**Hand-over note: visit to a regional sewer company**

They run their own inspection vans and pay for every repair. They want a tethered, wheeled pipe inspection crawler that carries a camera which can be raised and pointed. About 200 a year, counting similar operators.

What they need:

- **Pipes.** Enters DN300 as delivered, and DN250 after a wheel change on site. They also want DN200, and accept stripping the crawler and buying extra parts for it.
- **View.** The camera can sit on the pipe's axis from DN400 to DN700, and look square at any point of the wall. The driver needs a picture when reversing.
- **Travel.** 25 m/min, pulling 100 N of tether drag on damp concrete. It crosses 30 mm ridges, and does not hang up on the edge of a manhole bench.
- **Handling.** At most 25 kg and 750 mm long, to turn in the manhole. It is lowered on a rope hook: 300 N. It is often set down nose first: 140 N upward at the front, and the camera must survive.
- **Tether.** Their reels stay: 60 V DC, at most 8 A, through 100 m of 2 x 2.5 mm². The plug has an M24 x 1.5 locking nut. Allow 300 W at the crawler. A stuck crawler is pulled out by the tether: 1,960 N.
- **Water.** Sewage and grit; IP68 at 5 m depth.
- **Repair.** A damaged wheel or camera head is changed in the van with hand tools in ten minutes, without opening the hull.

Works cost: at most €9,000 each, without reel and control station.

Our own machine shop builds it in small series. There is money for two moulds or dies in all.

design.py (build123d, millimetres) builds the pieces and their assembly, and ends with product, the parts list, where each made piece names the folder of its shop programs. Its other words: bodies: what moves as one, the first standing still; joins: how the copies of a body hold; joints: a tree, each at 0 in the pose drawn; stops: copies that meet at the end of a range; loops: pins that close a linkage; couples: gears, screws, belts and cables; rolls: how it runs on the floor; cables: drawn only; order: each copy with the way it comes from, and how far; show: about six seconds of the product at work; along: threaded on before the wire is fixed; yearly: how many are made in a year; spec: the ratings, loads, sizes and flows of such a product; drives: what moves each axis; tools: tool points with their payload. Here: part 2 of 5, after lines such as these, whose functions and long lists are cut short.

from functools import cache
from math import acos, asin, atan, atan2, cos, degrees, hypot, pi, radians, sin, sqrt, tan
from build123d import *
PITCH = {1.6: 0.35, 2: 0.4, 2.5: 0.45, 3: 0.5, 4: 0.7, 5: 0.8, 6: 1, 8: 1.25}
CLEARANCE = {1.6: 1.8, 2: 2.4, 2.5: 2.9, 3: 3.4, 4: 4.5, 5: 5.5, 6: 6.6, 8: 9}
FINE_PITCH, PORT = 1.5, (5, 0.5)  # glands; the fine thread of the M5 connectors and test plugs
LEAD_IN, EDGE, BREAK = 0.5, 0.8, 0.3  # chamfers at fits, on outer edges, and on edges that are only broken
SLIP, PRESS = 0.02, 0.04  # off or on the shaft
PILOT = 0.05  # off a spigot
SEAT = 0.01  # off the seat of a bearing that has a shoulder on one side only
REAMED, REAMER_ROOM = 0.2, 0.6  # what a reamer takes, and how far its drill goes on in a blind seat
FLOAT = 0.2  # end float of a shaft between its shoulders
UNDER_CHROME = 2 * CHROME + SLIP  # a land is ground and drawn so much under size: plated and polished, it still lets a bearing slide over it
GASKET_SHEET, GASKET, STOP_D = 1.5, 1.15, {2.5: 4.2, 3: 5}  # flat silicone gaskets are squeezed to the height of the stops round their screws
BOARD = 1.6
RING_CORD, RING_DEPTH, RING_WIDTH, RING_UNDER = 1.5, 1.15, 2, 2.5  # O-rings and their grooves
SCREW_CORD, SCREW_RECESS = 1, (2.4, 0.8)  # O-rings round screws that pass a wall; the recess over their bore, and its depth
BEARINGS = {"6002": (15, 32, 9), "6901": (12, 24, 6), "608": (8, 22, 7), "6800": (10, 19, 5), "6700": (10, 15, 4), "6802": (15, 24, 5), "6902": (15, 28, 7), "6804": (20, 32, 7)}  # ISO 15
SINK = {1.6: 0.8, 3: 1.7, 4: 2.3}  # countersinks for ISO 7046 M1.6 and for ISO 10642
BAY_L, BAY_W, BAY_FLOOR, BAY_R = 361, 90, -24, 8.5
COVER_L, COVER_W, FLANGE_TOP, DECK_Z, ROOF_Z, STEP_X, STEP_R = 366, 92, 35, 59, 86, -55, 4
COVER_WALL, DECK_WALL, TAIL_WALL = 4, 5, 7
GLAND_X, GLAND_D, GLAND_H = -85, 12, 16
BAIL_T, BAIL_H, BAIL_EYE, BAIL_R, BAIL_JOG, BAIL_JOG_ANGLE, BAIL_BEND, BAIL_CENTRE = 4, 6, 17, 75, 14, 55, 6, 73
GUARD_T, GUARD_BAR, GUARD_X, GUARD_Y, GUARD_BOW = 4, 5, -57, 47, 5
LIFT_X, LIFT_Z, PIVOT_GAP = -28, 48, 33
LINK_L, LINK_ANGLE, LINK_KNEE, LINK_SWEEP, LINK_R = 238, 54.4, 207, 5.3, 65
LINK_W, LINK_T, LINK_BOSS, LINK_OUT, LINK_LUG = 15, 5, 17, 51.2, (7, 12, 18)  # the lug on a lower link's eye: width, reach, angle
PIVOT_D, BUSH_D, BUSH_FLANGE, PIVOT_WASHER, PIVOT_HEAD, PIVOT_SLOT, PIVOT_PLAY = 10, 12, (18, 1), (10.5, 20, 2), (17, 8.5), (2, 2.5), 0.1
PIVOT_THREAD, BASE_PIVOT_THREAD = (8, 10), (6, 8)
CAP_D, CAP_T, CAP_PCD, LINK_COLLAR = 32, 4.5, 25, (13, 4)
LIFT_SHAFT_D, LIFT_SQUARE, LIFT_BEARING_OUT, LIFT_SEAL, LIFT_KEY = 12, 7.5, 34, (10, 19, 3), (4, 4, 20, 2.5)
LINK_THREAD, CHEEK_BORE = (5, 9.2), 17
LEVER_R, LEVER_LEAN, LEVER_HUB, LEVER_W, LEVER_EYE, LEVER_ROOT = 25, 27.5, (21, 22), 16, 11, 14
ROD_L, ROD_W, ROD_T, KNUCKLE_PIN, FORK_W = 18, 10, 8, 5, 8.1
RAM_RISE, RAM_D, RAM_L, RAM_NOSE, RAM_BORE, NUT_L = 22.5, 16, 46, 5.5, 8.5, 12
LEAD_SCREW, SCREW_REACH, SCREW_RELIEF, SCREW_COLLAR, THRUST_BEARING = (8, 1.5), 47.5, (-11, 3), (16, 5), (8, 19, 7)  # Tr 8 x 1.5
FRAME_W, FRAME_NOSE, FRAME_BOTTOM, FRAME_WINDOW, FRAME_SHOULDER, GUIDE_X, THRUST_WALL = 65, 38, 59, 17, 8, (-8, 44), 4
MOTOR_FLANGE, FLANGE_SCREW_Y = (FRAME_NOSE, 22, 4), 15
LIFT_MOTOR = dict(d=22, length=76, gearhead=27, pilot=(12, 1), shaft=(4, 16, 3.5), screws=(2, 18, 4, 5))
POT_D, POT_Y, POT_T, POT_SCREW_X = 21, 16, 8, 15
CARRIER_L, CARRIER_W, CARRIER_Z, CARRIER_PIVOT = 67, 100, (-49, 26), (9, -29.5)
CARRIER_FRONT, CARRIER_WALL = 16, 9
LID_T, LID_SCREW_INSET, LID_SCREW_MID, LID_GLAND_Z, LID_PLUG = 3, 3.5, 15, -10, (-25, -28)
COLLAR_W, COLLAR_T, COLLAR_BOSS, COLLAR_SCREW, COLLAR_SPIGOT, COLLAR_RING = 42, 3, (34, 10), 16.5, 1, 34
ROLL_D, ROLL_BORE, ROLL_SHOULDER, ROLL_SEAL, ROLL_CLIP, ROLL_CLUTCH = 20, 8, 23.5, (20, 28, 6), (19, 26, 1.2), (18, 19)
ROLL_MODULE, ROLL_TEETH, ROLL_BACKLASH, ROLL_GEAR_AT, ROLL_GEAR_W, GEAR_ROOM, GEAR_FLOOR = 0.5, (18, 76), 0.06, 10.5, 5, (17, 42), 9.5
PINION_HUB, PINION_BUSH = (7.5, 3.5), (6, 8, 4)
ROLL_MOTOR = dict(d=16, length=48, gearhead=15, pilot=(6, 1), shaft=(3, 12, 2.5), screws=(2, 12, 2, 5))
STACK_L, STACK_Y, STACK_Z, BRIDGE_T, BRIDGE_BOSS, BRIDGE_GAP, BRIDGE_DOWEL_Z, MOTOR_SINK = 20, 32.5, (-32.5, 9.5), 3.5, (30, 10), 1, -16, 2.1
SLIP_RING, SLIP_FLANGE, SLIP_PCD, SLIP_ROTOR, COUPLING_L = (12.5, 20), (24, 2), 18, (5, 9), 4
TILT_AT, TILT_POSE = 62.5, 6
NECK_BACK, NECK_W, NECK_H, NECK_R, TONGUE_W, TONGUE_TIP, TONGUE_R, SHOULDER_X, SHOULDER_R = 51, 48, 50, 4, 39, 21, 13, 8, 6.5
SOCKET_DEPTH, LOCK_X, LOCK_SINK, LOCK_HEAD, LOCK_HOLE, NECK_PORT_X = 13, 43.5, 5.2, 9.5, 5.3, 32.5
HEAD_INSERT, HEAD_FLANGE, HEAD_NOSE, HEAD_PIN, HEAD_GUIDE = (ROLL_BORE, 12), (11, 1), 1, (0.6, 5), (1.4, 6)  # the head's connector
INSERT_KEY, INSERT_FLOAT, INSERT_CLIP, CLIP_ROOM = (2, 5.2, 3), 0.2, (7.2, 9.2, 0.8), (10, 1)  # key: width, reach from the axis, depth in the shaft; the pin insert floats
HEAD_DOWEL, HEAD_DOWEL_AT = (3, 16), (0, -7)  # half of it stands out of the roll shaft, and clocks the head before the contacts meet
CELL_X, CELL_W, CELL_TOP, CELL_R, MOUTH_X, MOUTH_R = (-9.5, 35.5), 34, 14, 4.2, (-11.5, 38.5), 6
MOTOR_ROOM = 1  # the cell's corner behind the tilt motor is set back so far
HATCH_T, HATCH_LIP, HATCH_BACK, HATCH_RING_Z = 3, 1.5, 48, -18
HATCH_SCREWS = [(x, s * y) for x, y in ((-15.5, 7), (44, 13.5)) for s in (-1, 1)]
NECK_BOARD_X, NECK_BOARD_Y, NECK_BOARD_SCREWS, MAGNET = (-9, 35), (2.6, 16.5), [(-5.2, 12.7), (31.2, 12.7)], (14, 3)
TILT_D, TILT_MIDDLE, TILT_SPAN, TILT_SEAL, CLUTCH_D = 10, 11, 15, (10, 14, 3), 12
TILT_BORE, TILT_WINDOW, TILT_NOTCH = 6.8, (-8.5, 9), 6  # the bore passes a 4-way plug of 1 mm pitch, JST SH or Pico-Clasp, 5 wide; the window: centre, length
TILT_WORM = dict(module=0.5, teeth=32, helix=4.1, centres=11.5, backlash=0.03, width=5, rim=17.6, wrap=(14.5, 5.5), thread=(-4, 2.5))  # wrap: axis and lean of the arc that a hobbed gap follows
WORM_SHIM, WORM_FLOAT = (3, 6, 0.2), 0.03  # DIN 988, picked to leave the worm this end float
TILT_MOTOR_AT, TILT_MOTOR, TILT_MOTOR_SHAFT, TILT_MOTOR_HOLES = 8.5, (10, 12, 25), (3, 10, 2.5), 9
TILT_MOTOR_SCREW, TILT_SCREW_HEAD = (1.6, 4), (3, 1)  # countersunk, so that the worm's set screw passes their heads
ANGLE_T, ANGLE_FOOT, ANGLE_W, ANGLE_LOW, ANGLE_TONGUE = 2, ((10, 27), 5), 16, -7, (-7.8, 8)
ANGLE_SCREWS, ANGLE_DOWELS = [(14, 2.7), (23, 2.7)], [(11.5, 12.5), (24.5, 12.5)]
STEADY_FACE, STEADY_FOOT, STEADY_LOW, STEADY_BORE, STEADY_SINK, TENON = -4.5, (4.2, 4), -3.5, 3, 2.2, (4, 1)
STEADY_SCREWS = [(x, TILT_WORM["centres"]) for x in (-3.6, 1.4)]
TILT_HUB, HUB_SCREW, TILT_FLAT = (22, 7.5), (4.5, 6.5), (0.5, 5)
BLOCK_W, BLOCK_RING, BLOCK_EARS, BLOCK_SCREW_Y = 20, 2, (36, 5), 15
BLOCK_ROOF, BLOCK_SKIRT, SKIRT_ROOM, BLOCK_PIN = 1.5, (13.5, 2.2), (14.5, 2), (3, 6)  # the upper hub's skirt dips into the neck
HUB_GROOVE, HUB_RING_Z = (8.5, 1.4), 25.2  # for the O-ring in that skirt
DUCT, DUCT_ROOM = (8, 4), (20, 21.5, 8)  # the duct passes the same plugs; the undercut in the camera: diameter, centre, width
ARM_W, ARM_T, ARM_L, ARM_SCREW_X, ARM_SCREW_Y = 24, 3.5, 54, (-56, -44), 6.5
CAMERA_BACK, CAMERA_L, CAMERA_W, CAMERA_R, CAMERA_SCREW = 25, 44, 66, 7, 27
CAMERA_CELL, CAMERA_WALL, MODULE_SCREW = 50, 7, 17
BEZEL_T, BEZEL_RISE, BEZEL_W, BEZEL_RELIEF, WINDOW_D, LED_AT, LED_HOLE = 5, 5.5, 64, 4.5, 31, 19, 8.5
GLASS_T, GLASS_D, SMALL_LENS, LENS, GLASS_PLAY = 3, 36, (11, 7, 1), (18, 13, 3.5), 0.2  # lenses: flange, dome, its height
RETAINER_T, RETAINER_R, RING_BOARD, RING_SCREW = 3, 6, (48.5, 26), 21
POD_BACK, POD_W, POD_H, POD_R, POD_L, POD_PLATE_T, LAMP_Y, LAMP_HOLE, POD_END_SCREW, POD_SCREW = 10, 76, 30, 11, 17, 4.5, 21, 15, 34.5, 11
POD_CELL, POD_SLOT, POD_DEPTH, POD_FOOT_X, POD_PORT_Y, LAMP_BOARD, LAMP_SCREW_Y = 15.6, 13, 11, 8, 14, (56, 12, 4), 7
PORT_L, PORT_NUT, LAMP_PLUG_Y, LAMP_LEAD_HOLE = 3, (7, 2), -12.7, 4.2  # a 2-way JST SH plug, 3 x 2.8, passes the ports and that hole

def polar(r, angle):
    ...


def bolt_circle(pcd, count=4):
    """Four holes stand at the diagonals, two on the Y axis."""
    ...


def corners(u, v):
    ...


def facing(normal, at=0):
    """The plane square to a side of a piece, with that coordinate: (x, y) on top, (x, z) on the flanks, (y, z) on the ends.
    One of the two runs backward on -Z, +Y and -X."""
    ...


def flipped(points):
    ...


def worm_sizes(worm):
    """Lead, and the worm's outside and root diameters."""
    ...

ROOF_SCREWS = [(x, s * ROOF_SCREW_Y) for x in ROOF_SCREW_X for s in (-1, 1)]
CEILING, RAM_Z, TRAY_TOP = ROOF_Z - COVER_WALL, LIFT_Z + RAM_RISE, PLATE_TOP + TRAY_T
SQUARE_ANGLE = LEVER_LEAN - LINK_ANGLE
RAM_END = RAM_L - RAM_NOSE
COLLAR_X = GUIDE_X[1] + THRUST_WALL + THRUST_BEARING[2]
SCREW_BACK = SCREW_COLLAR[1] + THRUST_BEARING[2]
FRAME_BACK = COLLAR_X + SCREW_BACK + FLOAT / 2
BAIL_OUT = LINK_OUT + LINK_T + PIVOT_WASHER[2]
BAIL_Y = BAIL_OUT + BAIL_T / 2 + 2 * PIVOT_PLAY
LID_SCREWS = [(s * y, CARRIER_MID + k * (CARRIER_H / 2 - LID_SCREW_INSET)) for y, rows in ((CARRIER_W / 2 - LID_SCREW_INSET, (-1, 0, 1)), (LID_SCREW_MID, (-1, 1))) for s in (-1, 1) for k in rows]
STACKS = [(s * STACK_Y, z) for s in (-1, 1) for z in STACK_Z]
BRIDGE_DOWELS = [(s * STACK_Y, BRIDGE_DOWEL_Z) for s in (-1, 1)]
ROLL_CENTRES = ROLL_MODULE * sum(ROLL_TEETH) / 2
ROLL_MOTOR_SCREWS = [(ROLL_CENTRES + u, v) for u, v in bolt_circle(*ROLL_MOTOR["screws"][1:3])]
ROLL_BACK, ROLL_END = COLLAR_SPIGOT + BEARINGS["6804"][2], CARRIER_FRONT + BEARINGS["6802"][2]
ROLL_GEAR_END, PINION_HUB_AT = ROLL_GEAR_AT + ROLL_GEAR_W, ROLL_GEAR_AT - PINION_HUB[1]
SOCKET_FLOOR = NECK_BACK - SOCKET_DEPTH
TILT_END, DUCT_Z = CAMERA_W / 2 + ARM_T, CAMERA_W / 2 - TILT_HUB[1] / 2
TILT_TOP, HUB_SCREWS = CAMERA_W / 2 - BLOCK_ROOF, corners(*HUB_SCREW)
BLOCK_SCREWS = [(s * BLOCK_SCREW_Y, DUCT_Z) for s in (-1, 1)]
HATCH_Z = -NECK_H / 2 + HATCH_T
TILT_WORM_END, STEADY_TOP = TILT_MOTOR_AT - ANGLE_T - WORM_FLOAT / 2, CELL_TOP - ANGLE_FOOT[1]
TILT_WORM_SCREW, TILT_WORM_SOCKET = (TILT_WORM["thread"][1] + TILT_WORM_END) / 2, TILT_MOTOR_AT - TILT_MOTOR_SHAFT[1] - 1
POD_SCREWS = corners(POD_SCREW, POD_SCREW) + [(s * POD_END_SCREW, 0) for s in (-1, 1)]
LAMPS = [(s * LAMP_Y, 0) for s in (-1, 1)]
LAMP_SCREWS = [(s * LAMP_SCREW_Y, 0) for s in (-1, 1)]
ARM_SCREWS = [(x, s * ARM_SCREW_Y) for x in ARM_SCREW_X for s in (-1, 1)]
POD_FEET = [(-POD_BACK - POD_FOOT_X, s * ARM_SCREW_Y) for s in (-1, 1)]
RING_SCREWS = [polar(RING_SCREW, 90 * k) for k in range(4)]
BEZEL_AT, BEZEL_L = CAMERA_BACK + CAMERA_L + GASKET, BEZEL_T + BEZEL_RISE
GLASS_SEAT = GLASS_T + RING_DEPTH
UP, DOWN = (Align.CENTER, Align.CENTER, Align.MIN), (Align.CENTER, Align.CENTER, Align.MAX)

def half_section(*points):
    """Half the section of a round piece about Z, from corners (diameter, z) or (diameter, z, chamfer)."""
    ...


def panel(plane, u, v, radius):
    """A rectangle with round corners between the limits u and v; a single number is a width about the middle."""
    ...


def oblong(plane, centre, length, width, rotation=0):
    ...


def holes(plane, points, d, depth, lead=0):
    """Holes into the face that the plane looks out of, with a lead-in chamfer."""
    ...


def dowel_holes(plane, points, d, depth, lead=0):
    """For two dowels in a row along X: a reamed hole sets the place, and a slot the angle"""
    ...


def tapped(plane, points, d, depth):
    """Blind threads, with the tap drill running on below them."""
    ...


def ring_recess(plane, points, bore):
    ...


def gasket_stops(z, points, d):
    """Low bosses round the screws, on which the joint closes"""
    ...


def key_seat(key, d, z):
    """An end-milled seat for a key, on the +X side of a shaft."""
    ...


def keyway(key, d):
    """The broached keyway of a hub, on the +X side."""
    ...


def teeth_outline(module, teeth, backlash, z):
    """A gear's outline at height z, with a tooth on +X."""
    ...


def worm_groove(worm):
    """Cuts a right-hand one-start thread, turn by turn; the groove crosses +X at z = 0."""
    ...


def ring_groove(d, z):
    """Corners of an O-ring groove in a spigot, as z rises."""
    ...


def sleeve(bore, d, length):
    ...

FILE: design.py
def make_lifting_hoop():
    """A strip with an eye at each end, joggled and rolled; the lowering rope's hook takes it."""
    jog = BAIL_JOG + (BAIL_R - BAIL_Y) / tan(radians(BAIL_JOG_ANGLE))
    with BuildPart() as hoop:
        with BuildLine(mode=Mode.PRIVATE) as path:
            for s in (-1, 1):
                FilletPolyline((0, s * BAIL_Y), (BAIL_JOG, s * BAIL_Y), (jog, s * BAIL_R), (BAIL_CENTRE, s * BAIL_R), radius=BAIL_BEND + BAIL_T / 2)
            ThreePointArc((BAIL_CENTRE, -BAIL_R), (BAIL_CENTRE + BAIL_R, 0), (BAIL_CENTRE, BAIL_R))
        with BuildSketch(Plane.YZ):
            with Locations((-BAIL_Y, 0)):
                Rectangle(BAIL_T, BAIL_H)
        sweep(path=path.wire())
        with Locations(*[facing("-Y", s * BAIL_Y) for s in (-1, 1)]):
            Cylinder(BAIL_EYE / 2, BAIL_T)
            Cylinder(PIVOT_D / 2 + 0.15, BAIL_T, mode=Mode.SUBTRACT)
    return hoop.part


def make_cable_guard():
    """Keeps the coiled cable off the edge of the cover's step."""
    with BuildPart() as guard:
        with BuildSketch():
            with BuildLine(mode=Mode.PRIVATE) as bow:
                ThreePointArc((GUARD_X, -GUARD_Y), (GUARD_X - GUARD_BOW, 0), (GUARD_X, GUARD_Y))
            SlotArc(bow.edge(), GUARD_BAR)
            for x, y in ROOF_SCREWS[:2]:
                SlotCenterPoint(((x + GUARD_X - 2) / 2, y * 1.15), (x, y), GUARD_BAR - 0.5)
            with Locations(*ROOF_SCREWS[:2]):
                Circle(5.5)
            offset(amount=1)
            offset(amount=-1)
        extrude(amount=GUARD_T)
        holes(facing("+Z", GUARD_T), ROOF_SCREWS[:2], CLEARANCE[4], GUARD_T)
    return guard.part


# ---------------------------------------------------------------- lift
def link(driven):
    """From the base pivot at the origin to the carrier's pivot on +X."""
    with BuildPart() as part:
        with BuildSketch():
            with BuildLine(mode=Mode.PRIVATE) as line:
                FilletPolyline((0, 0), polar(LINK_KNEE, LINK_SWEEP), (LINK_L, 0), radius=LINK_R)
            SlotArc(line.wire(), LINK_W)
            with Locations((0, 0), (LINK_L, 0)):
                Circle(LINK_BOSS / 2)
            if driven:
                with Locations(Pos(LINK_L, 0) * Rot(0, 0, LINK_LUG[2])):
                    RectangleRounded(LINK_LUG[1], LINK_LUG[0], 1, align=(Align.MIN, Align.CENTER))
        extrude(amount=LINK_T)
        holes(facing("+Z", LINK_T), [(LINK_L, 0)] + [(0, 0)] * (not driven), BUSH_D, LINK_T)
        if driven:
            with BuildSketch():
                Rectangle(LIFT_SQUARE, LIFT_SQUARE, rotation=SQUARE_ANGLE)
            extrude(amount=LINK_T, mode=Mode.SUBTRACT)
    return part.part


def make_lower_link():
    return link(driven=True)


def make_upper_link():
    return link(driven=False)


def pivot_screw(thread, shoulder):
    """A slotted shoulder screw; its shoulder seats at z = 0."""
    (d, length), (head, high), top = thread, PIVOT_HEAD, shoulder + 3 * PIVOT_PLAY
    neck, relief = d - 1.4 * PITCH[d], 1.6 * PITCH[d]
    with BuildPart() as screw:
        revolve(half_section((0, -length), (d, -length, 0.8), (d, -relief), (neck, -relief), (neck, 0), (PIVOT_D - 0.06, 0, 0.3), (PIVOT_D - 0.06, top), (head, top), (head, top + high, 0.8), (0, top + high)), Axis.Z)
        with Locations((0, 0, top + high)):
            Box(head, *PIVOT_SLOT, align=DOWN, mode=Mode.SUBTRACT)
    return screw.part


def make_pivot_screw():
    return pivot_screw(PIVOT_THREAD, BAIL_OUT - CARRIER_W / 2)


def make_base_pivot_screw():
    return pivot_screw(BASE_PIVOT_THREAD, BAIL_OUT + BAIL_T - COVER_W / 2)


def make_pivot_spacer():
    return sleeve(PIVOT_D + 0.1, BUSH_FLANGE[0], LINK_OUT - BUSH_FLANGE[1] - COVER_W / 2)


def make_link_collar():
    return sleeve(CLEARANCE[5], *LINK_COLLAR)


def make_shaft_cap():
    spigot, bore = COVER_W / 2 - LIFT_BEARING_OUT - BEARINGS["6800"][2] - 2 * LIFT_SEAL[2], PIVOT_D + 0.5
    with BuildPart() as cap:
        revolve(half_section((bore, -spigot), (LIFT_SEAL[1] - PILOT, -spigot, 0.3), (LIFT_SEAL[1] - PILOT, 0), (CAP_D, 0), (CAP_D, CAP_T, 0.4), (bore, CAP_T)), Axis.Z)
        holes(facing("+Z", CAP_T), bolt_circle(CAP_PCD), CLEARANCE[2.5], CAP_T)
        holes(facing("+Z", CAP_T), bolt_circle(CAP_PCD), 5, 2.7)
    return cap.part


def make_lift_shaft():
    """A ground square at each end drives a lower link."""
    end, shoulder, seat_end, land = LINK_OUT + LINK_T - 0.2, LIFT_BEARING_OUT - FLOAT / 2, LIFT_BEARING_OUT + BEARINGS["6800"][2], PIVOT_D - UNDER_CHROME
    half = [(LIFT_SHAFT_D - SLIP, shoulder, 0.3), (PIVOT_D, shoulder), (PIVOT_D, seat_end), (land, seat_end), (land, end, LEAD_IN), (0, end)]
    with BuildPart() as shaft:
        revolve(half_section(*[(p[0], -p[1], *p[2:]) for p in half[::-1]], *half), Axis.Z)
        with Locations(*[(0, 0, s * (LINK_OUT + LINK_T / 2)) for s in (-1, 1)]):
            with PolarLocations(LIFT_SQUARE / 2 - SLIP + 1, 4):
                Box(2, PIVOT_D, LINK_T, mode=Mode.SUBTRACT)
        extrude(key_seat(LIFT_KEY, LIFT_SHAFT_D, 0), 4, mode=Mode.SUBTRACT)
        for face in (facing("+Z", end), facing("-Z", -end)):
            tapped(face, [(0, 0)], *LINK_THREAD)
    return shaft.part


def make_lift_lever():
    """Keyed to the lift shaft; the rod lies in its fork"""
    hub_d, hub_w = LEVER_HUB
    slope = degrees(acos((hub_d - LEVER_EYE) / 2 / LEVER_R))
    flank = [polar(hub_d / 2, slope), (LEVER_R + polar(LEVER_EYE / 2, slope)[0], polar(LEVER_EYE / 2, slope)[1])]
    with BuildPart() as lever:
        with BuildSketch():
            Polygon(*flipped(flank), *flank[::-1], align=None)
            with Locations((LEVER_R, 0)):
                Circle(LEVER_EYE / 2)
        extrude(amount=LEVER_W / 2, both=True)
        Cylinder(hub_d / 2, hub_w)
        with Locations((LEVER_ROOT, 0)):
            Box(LEVER_R, hub_d, FORK_W, align=(Align.MIN, Align.CENTER, Align.CENTER), mode=Mode.SUBTRACT)
        holes(facing("+Z", hub_w / 2), [(0, 0)], LIFT_SHAFT_D, hub_w, LEAD_IN)
        holes(facing("+Z", LEVER_W / 2), [(LEVER_R, 0)], KNUCKLE_PIN - SLIP, LEVER_W)  # reamed under size, so that it grips its pin
        keyway(LIFT_KEY, LIFT_SHAFT_D)
        holes(facing("-X", -hub_d / 2), [(0, 0)], 4, hub_d / 2)
    return lever.part


def make_lift_rod():
    """Joins ram and lever"""
    with BuildPart() as rod:
        with BuildSketch():
            with Locations((ROD_L / 2, 0)):
                SlotCenterToCenter(ROD_L, ROD_W)
        extrude(amount=ROD_T / 2, both=True)
        holes(facing("+Z", ROD_T / 2), [(0, 0), (ROD_L, 0)], KNUCKLE_PIN + PILOT, ROD_T)
    return rod.part


def make_lift_ram():
    """Slides in the lift frame, with a fork in front and the lead screw's nut behind; z runs aft from its pin"""
    d, nut = RAM_D - PILOT, RAM_END - NUT_L
    with BuildPart() as ram:
        revolve(half_section((RAM_BORE, -RAM_NOSE), (d, -RAM_NOSE, LEAD_IN), (d, RAM_END, LEAD_IN), (LEAD_SCREW[0], RAM_END), (LEAD_SCREW[0], nut), (RAM_BORE, nut)), Axis.Z)
        with Locations((0, 0, ROD_W / 2 + 1)):
            Box(FORK_W, RAM_D, RAM_L, align=DOWN, mode=Mode.SUBTRACT)
        holes(facing("+X", RAM_D / 2), [(0, 0)], KNUCKLE_PIN, RAM_D)
    return ram.part


def make_lift_screw():
    """Self-locking lead screw. Its collar lies between two thrust bearings, and the motor's shaft goes into its end"""
    (d, pitch), (collar, length), (relief, width), end = LEAD_SCREW, SCREW_COLLAR, SCREW_RELIEF, SCREW_BACK - 0.5
    core = d - pitch - 0.5
    with BuildPart() as screw:
        revolve(half_section((0, -SCREW_REACH), (d, -SCREW_REACH, 0.8), (d, relief), (core, relief), (core, relief + width), (d, relief + width), (d, 0), (collar, 0), (collar, length),
                             (d, length), (d, end, 0.3), (0, end)), Axis.Z)
        holes(facing("+Z", end), [(0, 0)], LIFT_MOTOR["shaft"][0], end + 1)
        holes(facing("+X", collar / 2), [(0, length / 2)], 3, collar / 2)
    return screw.part


def make_lift_frame():
    """Hangs under the roof and carries ram, lead screw, motor and potentiometer; its two arms take the ram's pull to the cover's front wall"""
    under, back, high, front = facing("+Z", FRAME_BOTTOM), facing("+X", FRAME_BACK), CEILING - FRAME_BOTTOM, STEP_X + COVER_WALL
    with BuildPart() as frame:
        with BuildSketch(under) as plan:
            add(panel(Plane.XY, (front, FRAME_SHOULDER), FRAME_W, BAY_R))
            with Locations((FRAME_BACK, 0)):
                Rectangle(FRAME_BACK - front, FRAME_NOSE, align=(Align.MAX, Align.CENTER))
            fillet([v for v in plan.vertices() if abs(v.X - FRAME_SHOULDER) + abs(abs(v.Y) - FRAME_NOSE / 2) < 0.01], CELL_R)
            add(panel(Plane.XY, (2 * front, GUIDE_X[0]), FRAME_WINDOW, CELL_R), mode=Mode.SUBTRACT)
        extrude(amount=high)
        mouth, guide = facing("-X", GUIDE_X[0] - CELL_R), GUIDE_X[1] - GUIDE_X[0] + CELL_R
        holes(mouth, [(0, RAM_Z)], RAM_D, guide - REAMER_ROOM)
        holes(mouth, [(0, RAM_Z)], RAM_D - REAMED, guide)
        holes(back, [(0, RAM_Z)], THRUST_BEARING[1] - SEAT, FRAME_BACK - GUIDE_X[1] - THRUST_WALL, 0.3)
        holes(back, [(0, RAM_Z)], RAM_BORE, FRAME_BACK - GUIDE_X[1])
        tapped(back, [(s * FLANGE_SCREW_Y, RAM_Z) for s in (-1, 1)], 3, 7)
        tapped(facing("+Z", CEILING), ROOF_SCREWS, 4, 9.1)
        ring_recess(facing("+Z", CEILING), ROOF_SCREWS, 5)
        tapped(facing("-Z", FRAME_BOTTOM), [(LIFT_X + POT_SCREW_X, -POT_Y)], 3, 5)
        holes(facing("-Z", FRAME_BOTTOM), [(COLLAR_X + SCREW_COLLAR[1] / 2, 0)], CLEARANCE[4], RAM_Z - FRAME_BOTTOM)  # for the collar's set screw and for grease
    return frame.part


def make_motor_flange():
    """Carries the lift motor and shuts the thrust bearings in"""
    width, height, thick = MOTOR_FLANGE
    screws = bolt_circle(LIFT_MOTOR["screws"][1])
    with BuildPart() as flange:
        extrude(panel(Plane.XY, width, height, 3), thick)
        holes(facing("-Z"), [(0, 0)], LIFT_MOTOR["pilot"][0], thick)
        holes(facing("-Z"), [(s * FLANGE_SCREW_Y, 0) for s in (-1, 1)], CLEARANCE[3], thick)
        holes(facing("-Z"), screws, CLEARANCE[2], thick)
        holes(facing("-Z"), screws, 4.2, 2.2)
    return flange.part


# ---------------------------------------------------------------- carrier; z runs aft from its face
def carrier_outline(z):
    return panel(facing("+Z", z), CARRIER_W, CARRIER_Z, 2)


def carrier_box(z, gap=0):
    inset = CARRIER_WALL + gap
    return panel(facing("+Z", z), CARRIER_W - 2 * inset, (CARRIER_Z[0] + inset, CARRIER_Z[1] - inset), BAY_R - gap)


def carrier_room(z):
    """The roof is hollowed to let the roll gear pass."""
    with BuildSketch(facing("+Z", z)) as sketch:
        add(carrier_box(0))
        Circle(GEAR_ROOM[1] / 2)
    return sketch.sketch


def make_carrier():
    with BuildPart() as carrier:
        extrude(carrier_outline(0), CARRIER_L)
        chamfer(carrier.edges().group_by(Axis.Z)[0], 1)
        extrude(carrier_room(CARRIER_FRONT), CARRIER_L, mode=Mode.SUBTRACT)
        floor, pinion, seat = facing("+Z", CARRIER_FRONT), [(ROLL_CENTRES, 0)], CARRIER_FRONT - PINION_HUB_AT + FLOAT + PINION_BUSH[2]
        holes(floor, [(0, 0)], GEAR_ROOM[1], CARRIER_FRONT - GEAR_FLOOR)
        holes(floor, pinion, GEAR_ROOM[0], CARRIER_FRONT - GEAR_FLOOR)
        holes(floor, pinion, PINION_BUSH[1] + 1, seat - PINION_BUSH[2])
        holes(floor, pinion, PINION_BUSH[1], seat)
        holes(floor, pinion, PINION_BUSH[1] - REAMED, seat + REAMER_ROOM)
        holes(floor, BRIDGE_DOWELS, 3, 5)
        holes(facing("-Z"), [(0, 0)], BEARINGS["6804"][1], ROLL_BACK, 0.3)
        holes(facing("-Z"), [(0, 0)], ROLL_SEAL[1], CARRIER_FRONT)
        revolve(half_section((COLLAR_RING, 0), (COLLAR_RING + 2 * RING_WIDTH, 0), (COLLAR_RING + 2 * RING_WIDTH, RING_DEPTH), (COLLAR_RING, RING_DEPTH)), Axis.Z, mode=Mode.SUBTRACT)
        tapped(facing("-Z"), corners(COLLAR_SCREW, COLLAR_SCREW), 3, 6)
        tapped(floor, STACKS, 3, 5.5)
        gasket_stops(CARRIER_L, LID_SCREWS, 3)
        tapped(facing("+Z", CARRIER_L + GASKET), LID_SCREWS, 3, 7.8)
        for flank, s in ((facing("+X", CARRIER_W / 2), 1), (facing("-X", -CARRIER_W / 2), -1)):
            tapped(flank, [(s * (CARRIER_PIVOT[1] + k * PIVOT_GAP), CARRIER_PIVOT[0]) for k in (0, 1)], PIVOT_THREAD[0], PIVOT_THREAD[1] + 1.9)
    return carrier.part


def make_carrier_lid():
    with BuildPart() as lid:
        extrude(carrier_outline(0), LID_T)
        holes(facing("+Z", LID_T), LID_SCREWS, CLEARANCE[3], LID_T)
        holes(facing("+Z", LID_T), [(0, LID_GLAND_Z)], GLAND_D + 0.3, LID_T)
        holes(facing("+Z", LID_T), [LID_PLUG], PORT[0], LID_T)
    return lid.part


def gasket(outline, opening, screws, d):
    with BuildPart() as part:
        extrude(outline, GASKET_SHEET)
        extrude(opening, GASKET_SHEET, mode=Mode.SUBTRACT)
        holes(facing("+Z", GASKET_SHEET), screws, STOP_D[d] + 0.2, GASKET_SHEET)
    return part.part


def make_carrier_gasket():
    return gasket(carrier_outline(0), carrier_room(0), LID_SCREWS, 3)


def make_collar():
    """Shuts the front roll bearing in and holds the shaft's seal; z runs forward."""
    (boss, length), lip = COLLAR_BOSS, 2
    with BuildPart() as collar:
        extrude(panel(Plane.XY, COLLAR_W, COLLAR_W, 4.5), COLLAR_T)
        revolve(half_section((0, -COLLAR_SPIGOT), (BEARINGS["6804"][1] - PILOT, -COLLAR_SPIGOT, 0.3), (BEARINGS["6804"][1] - PILOT, 1), (boss, 1), (boss, length, EDGE), (0, length)), Axis.Z)
        holes(facing("-Z", -COLLAR_SPIGOT), [(0, 0)], ROLL_SEAL[1], COLLAR_SPIGOT + length - lip, 0.3)
        holes(facing("+Z", length), [(0, 0)], ROLL_D + 1, lip)
        holes(facing("+Z", COLLAR_T), corners(COLLAR_SCREW, COLLAR_SCREW), CLEARANCE[3], COLLAR_T)
    return collar.part


def insert_key(plane, play=0):
    """The key of the head's inserts and its seats, toward +Y."""
    width, reach, _ = INSERT_KEY
    return oblong(plane, (0, reach - width), 2 * width - play, width - play, 90)


def make_roll_shaft():
    """Shoulder and circlip hold it in the front bearing; the head's socket is keyed and potted into its bore, and a dowel beside it clocks the head."""
    back, (groove, _, clip), journal, shoulder = NECK_BACK - TILT_AT, ROLL_CLIP, BEARINGS["6802"][0], CARRIER_FRONT - FLOAT
    start, clip_end = back - SOCKET_DEPTH, ROLL_BACK + clip + 0.1
    with BuildPart() as shaft:
        revolve(half_section((ROLL_BORE, start, 0.3), (ROLL_D - PILOT, start, 1), *ring_groove(ROLL_D, back - 2.5), (ROLL_D - PILOT, back),
                             (ROLL_D - UNDER_CHROME, back), (ROLL_D - UNDER_CHROME, -1), (ROLL_SHOULDER, -1), (ROLL_SHOULDER, COLLAR_SPIGOT),
                             (ROLL_D, COLLAR_SPIGOT), (ROLL_D, ROLL_BACK), (groove, ROLL_BACK), (groove, clip_end), (ROLL_D, clip_end), (ROLL_D, ROLL_GEAR_AT), (ROLL_CLUTCH[0], ROLL_GEAR_AT),
                             (ROLL_CLUTCH[0], shoulder, 0.3), (journal, shoulder), (journal, ROLL_END, LEAD_IN), (ROLL_BORE, ROLL_END, 0.3)), Axis.Z)
        holes(facing("-X", -ROLL_D / 2), [(0, LOCK_X - TILT_AT)], 5, ROLL_D / 2)
        holes(facing("-Z", start), flipped([HEAD_DOWEL_AT]), HEAD_DOWEL[0], HEAD_DOWEL[1] / 2)
        extrude(insert_key(facing("+Z", start)), HEAD_NOSE + INSERT_KEY[2], mode=Mode.SUBTRACT)
    return shaft.part


def make_roll_gear():
    """It sits on a tolerance ring, which slips at 1.8 N m before a knock on the head can harm the gearhead"""
    with BuildPart() as gear:
        extrude(teeth_outline(ROLL_MODULE, ROLL_TEETH[1], ROLL_BACKLASH, ROLL_GEAR_AT), ROLL_GEAR_W)
        holes(facing("-Z", ROLL_GEAR_AT), [(0, 0)], ROLL_CLUTCH[1], ROLL_GEAR_W, 0.3)
    return gear.part


def make_roll_pinion():
    """Its nose runs in a bush in the carrier, so the teeth lie between two bearings"""
    (hub_d, hub_l), nose, tip = PINION_HUB, PINION_BUSH[0] - 2 * SLIP, PINION_HUB_AT - PINION_BUSH[2]
    with BuildPart() as pinion:
        extrude(teeth_outline(ROLL_MODULE, ROLL_TEETH[0], ROLL_BACKLASH, ROLL_GEAR_AT), ROLL_GEAR_W)
        revolve(half_section((0, tip), (nose, tip, LEAD_IN), (nose, PINION_HUB_AT), (hub_d, PINION_HUB_AT), (hub_d, ROLL_GEAR_AT), (0, ROLL_GEAR_AT)), Axis.Z)
        holes(facing("+Z", ROLL_GEAR_END), [(0, 0)], ROLL_MOTOR["shaft"][0], ROLL_GEAR_W + hub_l)
        holes(facing("+X", hub_d / 2), [(0, PINION_HUB_AT + hub_l / 2)], 2, hub_d / 2)
    return pinion.part


def make_roll_bridge():
    """Lies on two dowels and carries the rear roll bearing, the motor and the slip ring"""
    (boss, high), (_, seat, width), front = BRIDGE_BOSS, BEARINGS["6802"], facing("-Z")
    with BuildPart() as bridge:
        extrude(carrier_box(0, BRIDGE_GAP), BRIDGE_T)
        Cylinder(boss / 2, high, align=UP)
        holes(front, [(0, 0)], seat - SEAT, width, 0.3)
        holes(front, [(0, 0)], seat - 5, width + 0.5)
        holes(front, [(0, 0)], ROLL_BORE + 2, high)
        holes(front, bolt_circle(SLIP_PCD, 2), 2, high)
        holes(front, flipped(STACKS), CLEARANCE[3], BRIDGE_T)
        dowel_holes(front, flipped(BRIDGE_DOWELS), 3, BRIDGE_T, 0.3)
        holes(front, [(ROLL_CENTRES, 0)], ROLL_MOTOR["pilot"][0], BRIDGE_T)
        holes(front, ROLL_MOTOR_SCREWS, CLEARANCE[2], BRIDGE_T)
        holes(front, ROLL_MOTOR_SCREWS, 4.2, MOTOR_SINK)
    return bridge.part


def make_head_board():
    """Controller and drivers of roll, tilt and lamps; motor and slip ring stand through it"""
    with BuildPart() as board:
        extrude(carrier_box(0, BRIDGE_GAP), BOARD)
        holes(facing("+Z", BOARD), STACKS, 3.2, BOARD)
        holes(facing("+Z", BOARD), [(0, 0)], SLIP_RING[0] + 1.5, BOARD)
        holes(facing("+Z", BOARD), [(ROLL_CENTRES, 0)], ROLL_MOTOR["d"] + 1.5, BOARD)
    return board.part


# ---------------------------------------------------------------- head
def neck_mouth(z, gap=0):
    return panel(facing("+Z", z), (MOUTH_X[0] + gap, MOUTH_X[1] - gap), CELL_W - 2 * gap, MOUTH_R - gap)


def hatch_outline(z, gap):
    with BuildSketch(facing("+Z", z)) as sketch:
        with Locations((-TONGUE_TIP + HATCH_LIP + gap, 0)):
            Rectangle(HATCH_BACK + TONGUE_TIP - HATCH_LIP - 2 * gap, TONGUE_W - 2 * (HATCH_LIP + gap), align=(Align.MIN, Align.CENTER))
        front, back = sketch.vertices().group_by(Axis.X)
        fillet(front, TONGUE_R - HATCH_LIP - gap)
        fillet(sketch.vertices().group_by(Axis.X)[-1], CELL_R - gap)
    return sketch.sketch


def tilt_seats(plane, depth):
    """Seats of a tilt bearing and its seal, cut from inside; depth is that of the bearing's seat."""
    holes(plane, [(0, 0)], BEARINGS["6700"][1] - SEAT, depth, LEAD_IN)
    holes(plane, [(0, 0)], TILT_SEAL[1], depth + TILT_SEAL[2])
    holes(plane, [(0, 0)], TILT_D + 0.5, NECK_H / 2)

def make_neck():
    step = (NECK_W - TONGUE_W) / 2
    shoulder = SHOULDER_X + sqrt(SHOULDER_R ** 2 - (SHOULDER_R - step) ** 2)
    with BuildPart() as neck:
        with BuildSketch() as plan:
            with BuildLine():
                Polyline((-TONGUE_TIP, 0), (-TONGUE_TIP, TONGUE_W / 2), (SHOULDER_X, TONGUE_W / 2))
                RadiusArc((SHOULDER_X, TONGUE_W / 2), (shoulder, NECK_W / 2), -SHOULDER_R)
                Polyline((shoulder, NECK_W / 2), (NECK_BACK, NECK_W / 2), (NECK_BACK, 0))
                mirror(about=Plane.XZ)
            make_face()
            fillet(plan.vertices().group_by(Axis.X)[0], TONGUE_R)
        extrude(amount=NECK_H / 2, both=True)
        extrude(panel(facing("+X", -TONGUE_TIP), NECK_W, NECK_H, NECK_R), TONGUE_TIP + NECK_BACK, mode=Mode.INTERSECT)
        extrude(hatch_outline(-NECK_H / 2, 0), HATCH_T, mode=Mode.SUBTRACT)
        extrude(neck_mouth(FLOAT - TILT_SPAN), -NECK_H, mode=Mode.SUBTRACT)
        loft([neck_mouth(HATCH_Z, -EDGE), neck_mouth(HATCH_Z + EDGE)], ruled=True, mode=Mode.SUBTRACT)
        extrude(panel(facing("+Z", CELL_TOP), CELL_X, CELL_W, CELL_R), -NECK_H, mode=Mode.SUBTRACT)
        extrude(oblong(facing("+Z", CELL_TOP), (CELL_X[1] - CELL_R + MOTOR_ROOM / 2, CELL_W / 2 - CELL_R), 2 * CELL_R + MOTOR_ROOM, 2 * CELL_R), -NECK_H, mode=Mode.SUBTRACT)
        roof, floor = facing("-Z", CELL_TOP), facing("+X", SOCKET_FLOOR)
        tilt_seats(roof, TILT_SPAN + BEARINGS["6700"][2] - CELL_TOP)
        tapped(facing("-Z", HATCH_Z), flipped(HATCH_SCREWS), 2.5, 5.8)
        tapped(roof, flipped(ANGLE_SCREWS) + NECK_BOARD_SCREWS, 2, 5.6)
        holes(roof, flipped(ANGLE_DOWELS), 2, 4)
        holes(facing("+Z", NECK_H / 2), [(NECK_PORT_X, 0)], PORT[0], NECK_H / 2 - CELL_TOP)
        holes(facing("+X", NECK_BACK), [(0, 0)], ROLL_D, SOCKET_DEPTH, EDGE)
        holes(facing("+Z", NECK_H / 2), [(0, 0)], *SKIRT_ROOM)
        holes(floor, [(0, 0)], *CLIP_ROOM)
        holes(floor, [(0, 0)], HEAD_INSERT[0], SOCKET_FLOOR - CELL_X[1])
        extrude(insert_key(floor), CELL_X[1] - SOCKET_FLOOR, mode=Mode.SUBTRACT)
        holes(floor, [HEAD_DOWEL_AT], HEAD_DOWEL[0] + PILOT, SOCKET_FLOOR - CELL_X[1])
        holes(facing("-Y", -NECK_W / 2), [(LOCK_X, 0)], LOCK_HEAD, LOCK_SINK, 0.6)
        holes(facing("-Y", -NECK_W / 2), [(LOCK_X, 0)], LOCK_HOLE, NECK_W / 2)
        ring_recess(facing("-Y", LOCK_SINK - NECK_W / 2), [(LOCK_X, 0)], 5)
    return neck.part


def make_neck_hatch():
    """Its spigot carries the lower tilt bearing, and an O-ring in a groove all round."""
    with BuildPart() as hatch:
        extrude(neck_mouth(HATCH_Z, PILOT / 2), -TILT_SPAN - HATCH_Z)
        chamfer(hatch.edges().group_by(Axis.Z)[-1], LEAD_IN)
        extrude(neck_mouth(HATCH_RING_Z, -1), RING_WIDTH / 2, both=True, mode=Mode.SUBTRACT)
        extrude(neck_mouth(HATCH_RING_Z, RING_DEPTH), RING_WIDTH / 2, both=True)
        extrude(hatch_outline(-NECK_H / 2, 0.15), HATCH_T)
        tilt_seats(facing("+Z", -TILT_SPAN), BEARINGS["6700"][2])
        holes(facing("+Z", HATCH_Z), HATCH_SCREWS, CLEARANCE[2.5], HATCH_T)
    return hatch.part


def make_neck_board():
    """Shares the head connector's circuits out to tilt motor, pods and camera, and reads the tilt from the shaft's magnet. It lies face down under the roof"""
    with BuildPart() as board:
        extrude(panel(Plane.XY, NECK_BOARD_X, NECK_BOARD_Y, CELL_R - 0.5), BOARD)
        holes(facing("+Z", BOARD), [(0, 0)], BEARINGS["6700"][1] + 0.6, BOARD)  # the upper tilt bearing passes on its shaft
        holes(facing("+Z", BOARD), NECK_BOARD_SCREWS, 2.2, BOARD)
    return board.part


def make_tilt_shaft():
    """Hollow and dry. The leads enter by its window, and leave by the socket in its lower end and the open notch in its upper end; a slot there takes the hub's pin"""
    end, wheel, (depth, length), (window, long), (groove, width) = TILT_END, TILT_WORM["width"] / 2, TILT_FLAT, TILT_WINDOW, HUB_GROOVE
    land, seat_end, lower, floor = TILT_D - UNDER_CHROME, TILT_SPAN + BEARINGS["6700"][2], FLOAT / 2 - TILT_SPAN, window - long / 2
    with BuildPart() as shaft:
        revolve(half_section((PORT[0] - PORT[1], -end), (land, -end, LEAD_IN), (land, -seat_end), (TILT_D, -seat_end), (TILT_D, lower), (TILT_MIDDLE, lower), (TILT_MIDDLE, wheel), (CLUTCH_D + 1.5, wheel),
                             (CLUTCH_D + 1.5, wheel + 2), (TILT_MIDDLE, wheel + 2), (TILT_MIDDLE, TILT_SPAN), (TILT_D, TILT_SPAN), (TILT_D, seat_end), (land, seat_end),
                             (land, HUB_RING_Z - width / 2), (groove, HUB_RING_Z - width / 2), (groove, HUB_RING_Z + width / 2), (land, HUB_RING_Z + width / 2),
                             (land, TILT_TOP, LEAD_IN), (TILT_BORE, TILT_TOP), (TILT_BORE, floor), (PORT[0] - PORT[1], floor - 0.4)), Axis.Z)
        holes(facing("-Z", -end), [(0, 0)], PORT[0], PORT_L + 1)
        extrude(oblong(facing("+X"), (0, window), long, TILT_NOTCH, 90), TILT_MIDDLE, mode=Mode.SUBTRACT)
        with Locations((0, 0, DUCT_Z - DUCT[1] / 2)):
            Box(TILT_D, TILT_NOTCH, TILT_D, align=(Align.MAX, Align.CENTER, Align.MIN), mode=Mode.SUBTRACT)
            Box(TILT_D, BLOCK_PIN[0] + PILOT, TILT_D, align=(Align.MIN, Align.CENTER, Align.MIN), mode=Mode.SUBTRACT)
        with Locations((TILT_D / 2 - depth + 1, 0, -DUCT_Z)):
            Box(2, TILT_D, length, mode=Mode.SUBTRACT)
    return shaft.part


def tilt_worm_section():
    (_, outside, root), (start, end) = worm_sizes(TILT_WORM), TILT_WORM["thread"]
    tip, shoulder, journal = ANGLE_TONGUE[0] + FLOAT, STEADY_FACE + WORM_SHIM[2] + WORM_FLOAT / 2, STEADY_BORE - 2 * SLIP
    return [(0, tip), (journal, tip, 0.3), (journal, shoulder), (root - 0.1, shoulder), (root - 0.1, start), (outside, start), (outside, end), (root - 0.1, end), (root - 0.1, TILT_WORM_END), (0, TILT_WORM_END)]


def make_tilt_worm():
    """It is shimmed between steady and angle, which take its thrust off the motor"""
    root, (start, end), section = worm_sizes(TILT_WORM)[2], TILT_WORM["thread"], tilt_worm_section()
    with BuildPart() as worm:
        revolve(half_section((0, start), *section[5:7], (0, end)), Axis.Z)
        worm_groove(TILT_WORM)
        revolve(half_section(*section[:4], *section[8:]), Axis.Z)
        holes(facing("+Z", TILT_WORM_END), [(0, 0)], TILT_MOTOR_SHAFT[0], TILT_WORM_END - TILT_WORM_SOCKET)
        holes(facing("+X", root / 2), [(0, TILT_WORM_SCREW)], 2, root / 2)
    return worm.part


def tongue_plan(z, end):
    """What reaches forward over the tilt worm; its corner follows that of the neck's cell."""
    front, inner = ANGLE_TONGUE
    with BuildSketch(Plane.XY.offset(z)) as sketch:
        Polygon((front, inner), (end, inner), (end, ANGLE_W), (front, ANGLE_W), align=None)
        fillet(sketch.vertices().group_by(Axis.X)[0].sort_by(Axis.Y)[-1], CELL_R - FLOAT)
    return sketch.sketch


def make_worm_steady():
    """Hangs under the angle's tongue, set by a tenon, and bears the tilt worm's nose"""
    end, thick = STEADY_FOOT
    with BuildPart() as steady:
        extrude(tongue_plan(STEADY_LOW, end), STEADY_TOP - STEADY_LOW + TENON[1])
        with Locations(*[(0, TILT_WORM["centres"] + s * (ANGLE_W + TENON[0] - SLIP) / 2, STEADY_TOP) for s in (-1, 1)]):
            Box(2 * ANGLE_W, ANGLE_W, ANGLE_W, align=UP, mode=Mode.SUBTRACT)
        with Locations((STEADY_FACE, 0, STEADY_TOP - thick)):
            Box(ANGLE_W, ANGLE_W, ANGLE_W, align=(Align.MIN, Align.MIN, Align.MAX), mode=Mode.SUBTRACT)
        holes(facing("+X", STEADY_FACE), [(TILT_WORM["centres"], 0)], STEADY_BORE, STEADY_FACE - ANGLE_TONGUE[0])
        holes(facing("+Z", STEADY_TOP + TENON[1]), STEADY_SCREWS, 2, thick + TENON[1])
    return steady.part


def make_tilt_angle():
    """Holds the tilt motor under the neck's roof; two dowels set the worm's centre distance"""
    x, ((start, end), thick), inner, face, top = TILT_MOTOR_AT - ANGLE_T, ANGLE_FOOT, ANGLE_TONGUE[1], facing("+X", TILT_MOTOR_AT), facing("+Z", CELL_TOP)
    with BuildPart() as angle:
        with BuildSketch(Plane.XY.offset(STEADY_TOP)) as plan:
            add(tongue_plan(0, end))
            with Locations((start, 0)):
                Rectangle(end - start, inner, align=Align.MIN)
            fillet(plan.vertices().sort_by_distance((start, inner))[0], 3)
        extrude(amount=thick)
        with Locations((x, inner, ANGLE_LOW)):
            Box(ANGLE_T, ANGLE_W - inner, STEADY_TOP - ANGLE_LOW, align=Align.MIN)
        with BuildSketch(Plane.XY.offset(STEADY_TOP)):
            with Locations((STEADY_FOOT[0] - ANGLE_W / 2, TILT_WORM["centres"])):
                SlotCenterToCenter(ANGLE_W, TENON[0])
        extrude(amount=TENON[1] + FLOAT, mode=Mode.SUBTRACT)
        holes(top, STEADY_SCREWS, 4.2, STEADY_SINK)
        holes(top, ANGLE_SCREWS + STEADY_SCREWS, CLEARANCE[2], thick)
        dowel_holes(top, ANGLE_DOWELS, 2, thick)
        holes(face, [(TILT_WORM["centres"], 0)], 4, ANGLE_T)
        holes(facing("-X", x), [(-TILT_WORM["centres"], s * TILT_MOTOR_HOLES / 2) for s in (-1, 1)], CLEARANCE[1.6], ANGLE_T, SINK[1.6])
    return angle.part


def make_tilt_hub():
    d, high = TILT_HUB
    with BuildPart() as part:
        revolve(half_section((TILT_D, -high, 0.3), (d, -high, LEAD_IN), (d, 0), (TILT_D, 0)), Axis.Z)
        holes(facing("+Z"), HUB_SCREWS, 2, high)
        holes(facing("+X", d / 2), [(0, -high / 2)], 3, d / 2)
    return part.part


def make_upper_hub():
    """A faceted block on a round foot. It caps the tilt shaft on an O-ring, clocked by a pin, and its duct takes the camera's leads dry to the housing's back."""
    (d, high), (span, thick), (skirt, dip), face, recess = TILT_HUB, BLOCK_EARS, BLOCK_SKIRT, facing("-X", -CAMERA_BACK), 2.2 * SCREW_CORD
    with BuildPart() as block:
        with BuildSketch() as plan:
            RegularPolygon(BLOCK_W / 2, 8, major_radius=False, rotation=22.5)
            Rectangle(CAMERA_BACK, BLOCK_W, align=(Align.MAX, Align.CENTER))
            with Locations((thick / 2 - CAMERA_BACK, 0)):
                Rectangle(thick, span)
            fillet([v for v in plan.vertices() if abs(v.X + CAMERA_BACK - thick) + abs(abs(v.Y) - BLOCK_W / 2) < 0.01], 2.2)
        extrude(amount=-high)
        with Locations((0, 0, -high)):
            Cylinder(d / 2, BLOCK_RING, align=UP)
            Cylinder(skirt / 2, dip, align=DOWN)
        revolve(half_section((0, 0), (TILT_D - PILOT, 0), (TILT_D - PILOT, ARM_T, 0.3), (0, ARM_T)), Axis.Z)  # pilot of the arm
        holes(facing("-Z", -high - dip), [(0, 0)], TILT_D, high + dip - BLOCK_ROOF, LEAD_IN)
        holes(facing("+Z", ARM_T), [(0, 0)], PORT[0], ARM_T + BLOCK_ROOF)
        holes(facing("+Z"), HUB_SCREWS, 2, high)
        holes(facing("+X", BLOCK_W / 2), [(0, -high / 2)], BLOCK_PIN[0] + PILOT, BLOCK_W / 2)  # the pin is bonded in with anaerobic retaining compound, which seals this hole
        extrude(oblong(face, (0, -high / 2), *DUCT), -CAMERA_BACK, mode=Mode.SUBTRACT)
        extrude(oblong(face, (0, -high / 2), DUCT[0] + recess, DUCT[1] + recess), -SCREW_RECESS[1], mode=Mode.SUBTRACT)
        holes(face, [(y, -high / 2) for y, _ in BLOCK_SCREWS], CLEARANCE[2.5], thick)
    return block.part


def make_tilt_arm():
    """Its pilot is the upper hub's boss, or the tilt shaft's lower end. The upper one comes off with its pod for DN200, and no seal is broken."""
    with BuildPart() as arm:
        with BuildSketch():
            with Locations((-ARM_L / 2, 0)):
                SlotCenterToCenter(ARM_L, ARM_W)
        extrude(amount=ARM_T)
        chamfer(arm.edges().group_by(Axis.Z)[-1], 0.6)
        top = facing("+Z", ARM_T)
        holes(top, ARM_SCREWS, CLEARANCE[3], ARM_T)
        holes(top, HUB_SCREWS, CLEARANCE[2], ARM_T)
        holes(facing("-Z"), POD_FEET, CLEARANCE[3], ARM_T, SINK[3])
        holes(facing("-Z"), [(0, 0)], TILT_D + 0.1, ARM_T, 0.3)
    return arm.part


def camera_outline(z):
    return panel(facing("+Z", z), CAMERA_W, CAMERA_W, CAMERA_R)


def camera_cell(z):
    return panel(facing("+Z", z), CAMERA_CELL, CAMERA_CELL, BAY_R)


def make_camera_housing():
    """z runs forward from the tilt axis."""
    front, floor = CAMERA_BACK + CAMERA_L, CAMERA_BACK + CAMERA_WALL
    with BuildPart() as housing:
        extrude(camera_outline(CAMERA_BACK), CAMERA_L)
        chamfer(housing.edges().group_by(Axis.Z)[0], LEAD_IN)
        extrude(camera_cell(floor), CAMERA_L, mode=Mode.SUBTRACT)
        gasket_stops(front, corners(CAMERA_SCREW, CAMERA_SCREW), 3)
        tapped(facing("+Z", front + GASKET), corners(CAMERA_SCREW, CAMERA_SCREW), 3, 7.8)
        tapped(facing("+Z", floor), corners(MODULE_SCREW, MODULE_SCREW), 2.5, 4.7)
        tapped(facing("+Y", CAMERA_W / 2), [(y, x) for x, y in ARM_SCREWS], 3, 5.3)
        tapped(facing("-Y", -CAMERA_W / 2), [(y, -x) for x, y in ARM_SCREWS], 3, 5.3)
        with Locations((0, DUCT_ROOM[1], floor + 0.5)):
            Cylinder(DUCT_ROOM[0] / 2, DUCT_ROOM[2], align=UP, mode=Mode.SUBTRACT)
        extrude(oblong(facing("+Z", CAMERA_BACK), (0, DUCT_Z), *DUCT), CAMERA_WALL + 1, mode=Mode.SUBTRACT)
        tapped(facing("-Z", CAMERA_BACK), flipped(BLOCK_SCREWS), 2.5, 5.8)
    return housing.part


def make_camera_gasket():
    return gasket(camera_outline(0), camera_cell(0), corners(CAMERA_SCREW, CAMERA_SCREW), 3)


def make_bezel():
    """Window and lenses lie on O-rings behind its lips, and the retainer holds them there against the water."""
    front, leds = facing("+Z", BEZEL_L), corners(LED_AT, LED_AT)
    with BuildPart() as bezel:
        with BuildSketch(Plane.XY.offset(BEZEL_T)):
            Rectangle(BEZEL_W, BEZEL_W)
            with Locations(*corners(CAMERA_SCREW + 5, CAMERA_SCREW + 5)):
                RectangleRounded(10 + 2 * BEZEL_RELIEF, 10 + 2 * BEZEL_RELIEF, BEZEL_RELIEF, mode=Mode.SUBTRACT)
        extrude(amount=BEZEL_RISE)
        chamfer(bezel.edges().group_by(Axis.Z)[-1], EDGE)
        extrude(camera_outline(0), BEZEL_T)
        holes(facing("+Z", BEZEL_T), corners(CAMERA_SCREW, CAMERA_SCREW), CLEARANCE[3], BEZEL_T)
        holes(front, [(0, 0)], WINDOW_D, BEZEL_L, 1)
        holes(front, leds, LED_HOLE, BEZEL_L, 0.4)
        extrude(panel(Plane.XY, CAMERA_CELL, CAMERA_CELL, RETAINER_R), RETAINER_T, mode=Mode.SUBTRACT)
        seat = facing("-Z", RETAINER_T)
        holes(seat, [(0, 0)], GLASS_D + GLASS_PLAY, GLASS_SEAT)
        holes(seat, leds, SMALL_LENS[0] + GLASS_PLAY, GLASS_SEAT)
        tapped(seat, RING_SCREWS, 2, 4.2)
    return bezel.part


def make_glass_retainer():
    """Backs the window and the four lenses, and takes the LEDs' heat to the bezel"""
    with BuildPart() as retainer:
        extrude(panel(Plane.XY, CAMERA_CELL - 0.4, CAMERA_CELL - 0.4, RETAINER_R - 0.2), RETAINER_T)
        top = facing("+Z", RETAINER_T)
        holes(top, [(0, 0)], WINDOW_D, RETAINER_T)
        holes(top, corners(LED_AT, LED_AT), SMALL_LENS[1] + 1, RETAINER_T)
        holes(top, RING_SCREWS, CLEARANCE[2], RETAINER_T)
    return retainer.part


def make_ring_board():
    """Four LEDs round the lens"""
    with BuildPart() as board:
        extrude(panel(Plane.XY, RING_BOARD[0], RING_BOARD[0], BAY_R - 0.5), BOARD)
        holes(facing("+Z", BOARD), [(0, 0)], RING_BOARD[1], BOARD)
        holes(facing("+Z", BOARD), RING_SCREWS, 2.2, BOARD)
    return board.part


def pod_outline(z):
    return panel(facing("+Z", z), POD_W, POD_H, POD_R)


def pod_cell(z, d=POD_CELL):
    with BuildSketch(facing("+Z", z)) as sketch:
        Rectangle(2 * LAMP_Y, POD_SLOT)
        with Locations(*LAMPS):
            Circle(d / 2)
    return sketch.sketch


def make_pod():
    """z runs forward from its back; it stands on its -Y side. Its face backs the lenses against the water."""
    with BuildPart() as pod:
        extrude(pod_outline(0), POD_L)
        chamfer(pod.edges().group_by(Axis.Z)[0], 1)
        extrude(pod_cell(POD_L), -POD_DEPTH, mode=Mode.SUBTRACT)
        gasket_stops(POD_L, POD_SCREWS, 2.5)
        tapped(facing("+Z", POD_L + GASKET), POD_SCREWS, 2.5, 6.2)
        tapped(facing("+Z", POD_L - POD_DEPTH), LAMP_SCREWS, 2, 4)
        tapped(facing("-Y", -POD_H / 2), [(y, POD_FOOT_X) for _, y in POD_FEET], 3, 5.3)
        holes(facing("-Z"), [(POD_PORT_Y, 0)], PORT[0], POD_L - POD_DEPTH)
    return pod.part


def make_pod_gasket():
    return gasket(pod_outline(0), pod_cell(0, LENS[0] + GLASS_PLAY), POD_SCREWS, 2.5)


def make_pod_plate():
    with BuildPart() as plate:
        extrude(pod_outline(0), POD_PLATE_T)
        chamfer(plate.edges().group_by(Axis.Z)[-1], EDGE)
        holes(facing("+Z", POD_PLATE_T), POD_SCREWS, CLEARANCE[2.5], POD_PLATE_T)
        holes(facing("+Z", POD_PLATE_T), LAMPS, LAMP_HOLE, POD_PLATE_T, LEAD_IN)
        holes(facing("-Z"), LAMPS, LENS[0] + GLASS_PLAY, GLASS_SEAT - GASKET)
    return plate.part


def make_lamp_board():
    """Two LEDs"""
    with BuildPart() as board:
        extrude(panel(Plane.XY, *LAMP_BOARD), BOARD)
        holes(facing("+Z", BOARD), LAMP_SCREWS, 2.2, BOARD)
        holes(facing("+Z", BOARD), [(POD_PORT_Y, 0)], LAMP_LEAD_HOLE, BOARD)
    return board.part


# ---------------------------------------------------------------- bought parts
def hexagon(across, z):
    with BuildSketch(Plane.XY.offset(z)) as sketch:
        RegularPolygon(across / 2, 6, major_radius=False)
    return sketch.sketch


def round_part(*points):
    with BuildPart() as part:
        revolve(half_section(*points), Axis.Z)
    return part.part


def ring(bore, d, width):
    return round_part((bore, 0), (d, 0), (d, width), (bore, width))


@cache
def cap_screw(d, length):
    """ISO 4762"""
    head, key = {1.6: (3, 1.5), 2: (3.8, 1.5), 2.5: (4.5, 2), 3: (5.5, 2.5), 4: (7, 3), 5: (8.5, 4)}[d]
    with BuildPart() as screw:
        revolve(half_section((0, -length), (d, -length, 0.12 * d), (d, 0), (head, 0), (head, d, 0.1 * d), (0, d)), Axis.Z)
        extrude(hexagon(key, d), -0.55 * d, mode=Mode.SUBTRACT)
    return screw.part


@cache
def countersunk_screw(d, length):
    """ISO 10642"""
    with BuildPart() as screw:
        revolve(half_section((0, -length), (d, -length, 0.1 * d), (d, -0.62 * d), (2.24 * d, 0), (0, 0)), Axis.Z)
        extrude(hexagon(d / 2 + 0.5, 0), -0.45 * d, mode=Mode.SUBTRACT)
    return screw.part


def tilt_motor_screw():
    """ISO 7046, with a cross recess"""
    (d, length), (head, high) = TILT_MOTOR_SCREW, TILT_SCREW_HEAD
    with BuildPart() as screw:
        revolve(half_section((0, -length), (d, -length, 0.12 * d), (d, -high), (head, (head - d) / 2 - high), (head, 0), (0, 0)), Axis.Z)
        with BuildSketch():
            for turn in (0, 90):
                Rectangle(d, d / 4, rotation=turn)
        extrude(amount=-0.4 * d, mode=Mode.SUBTRACT)
    return screw.part
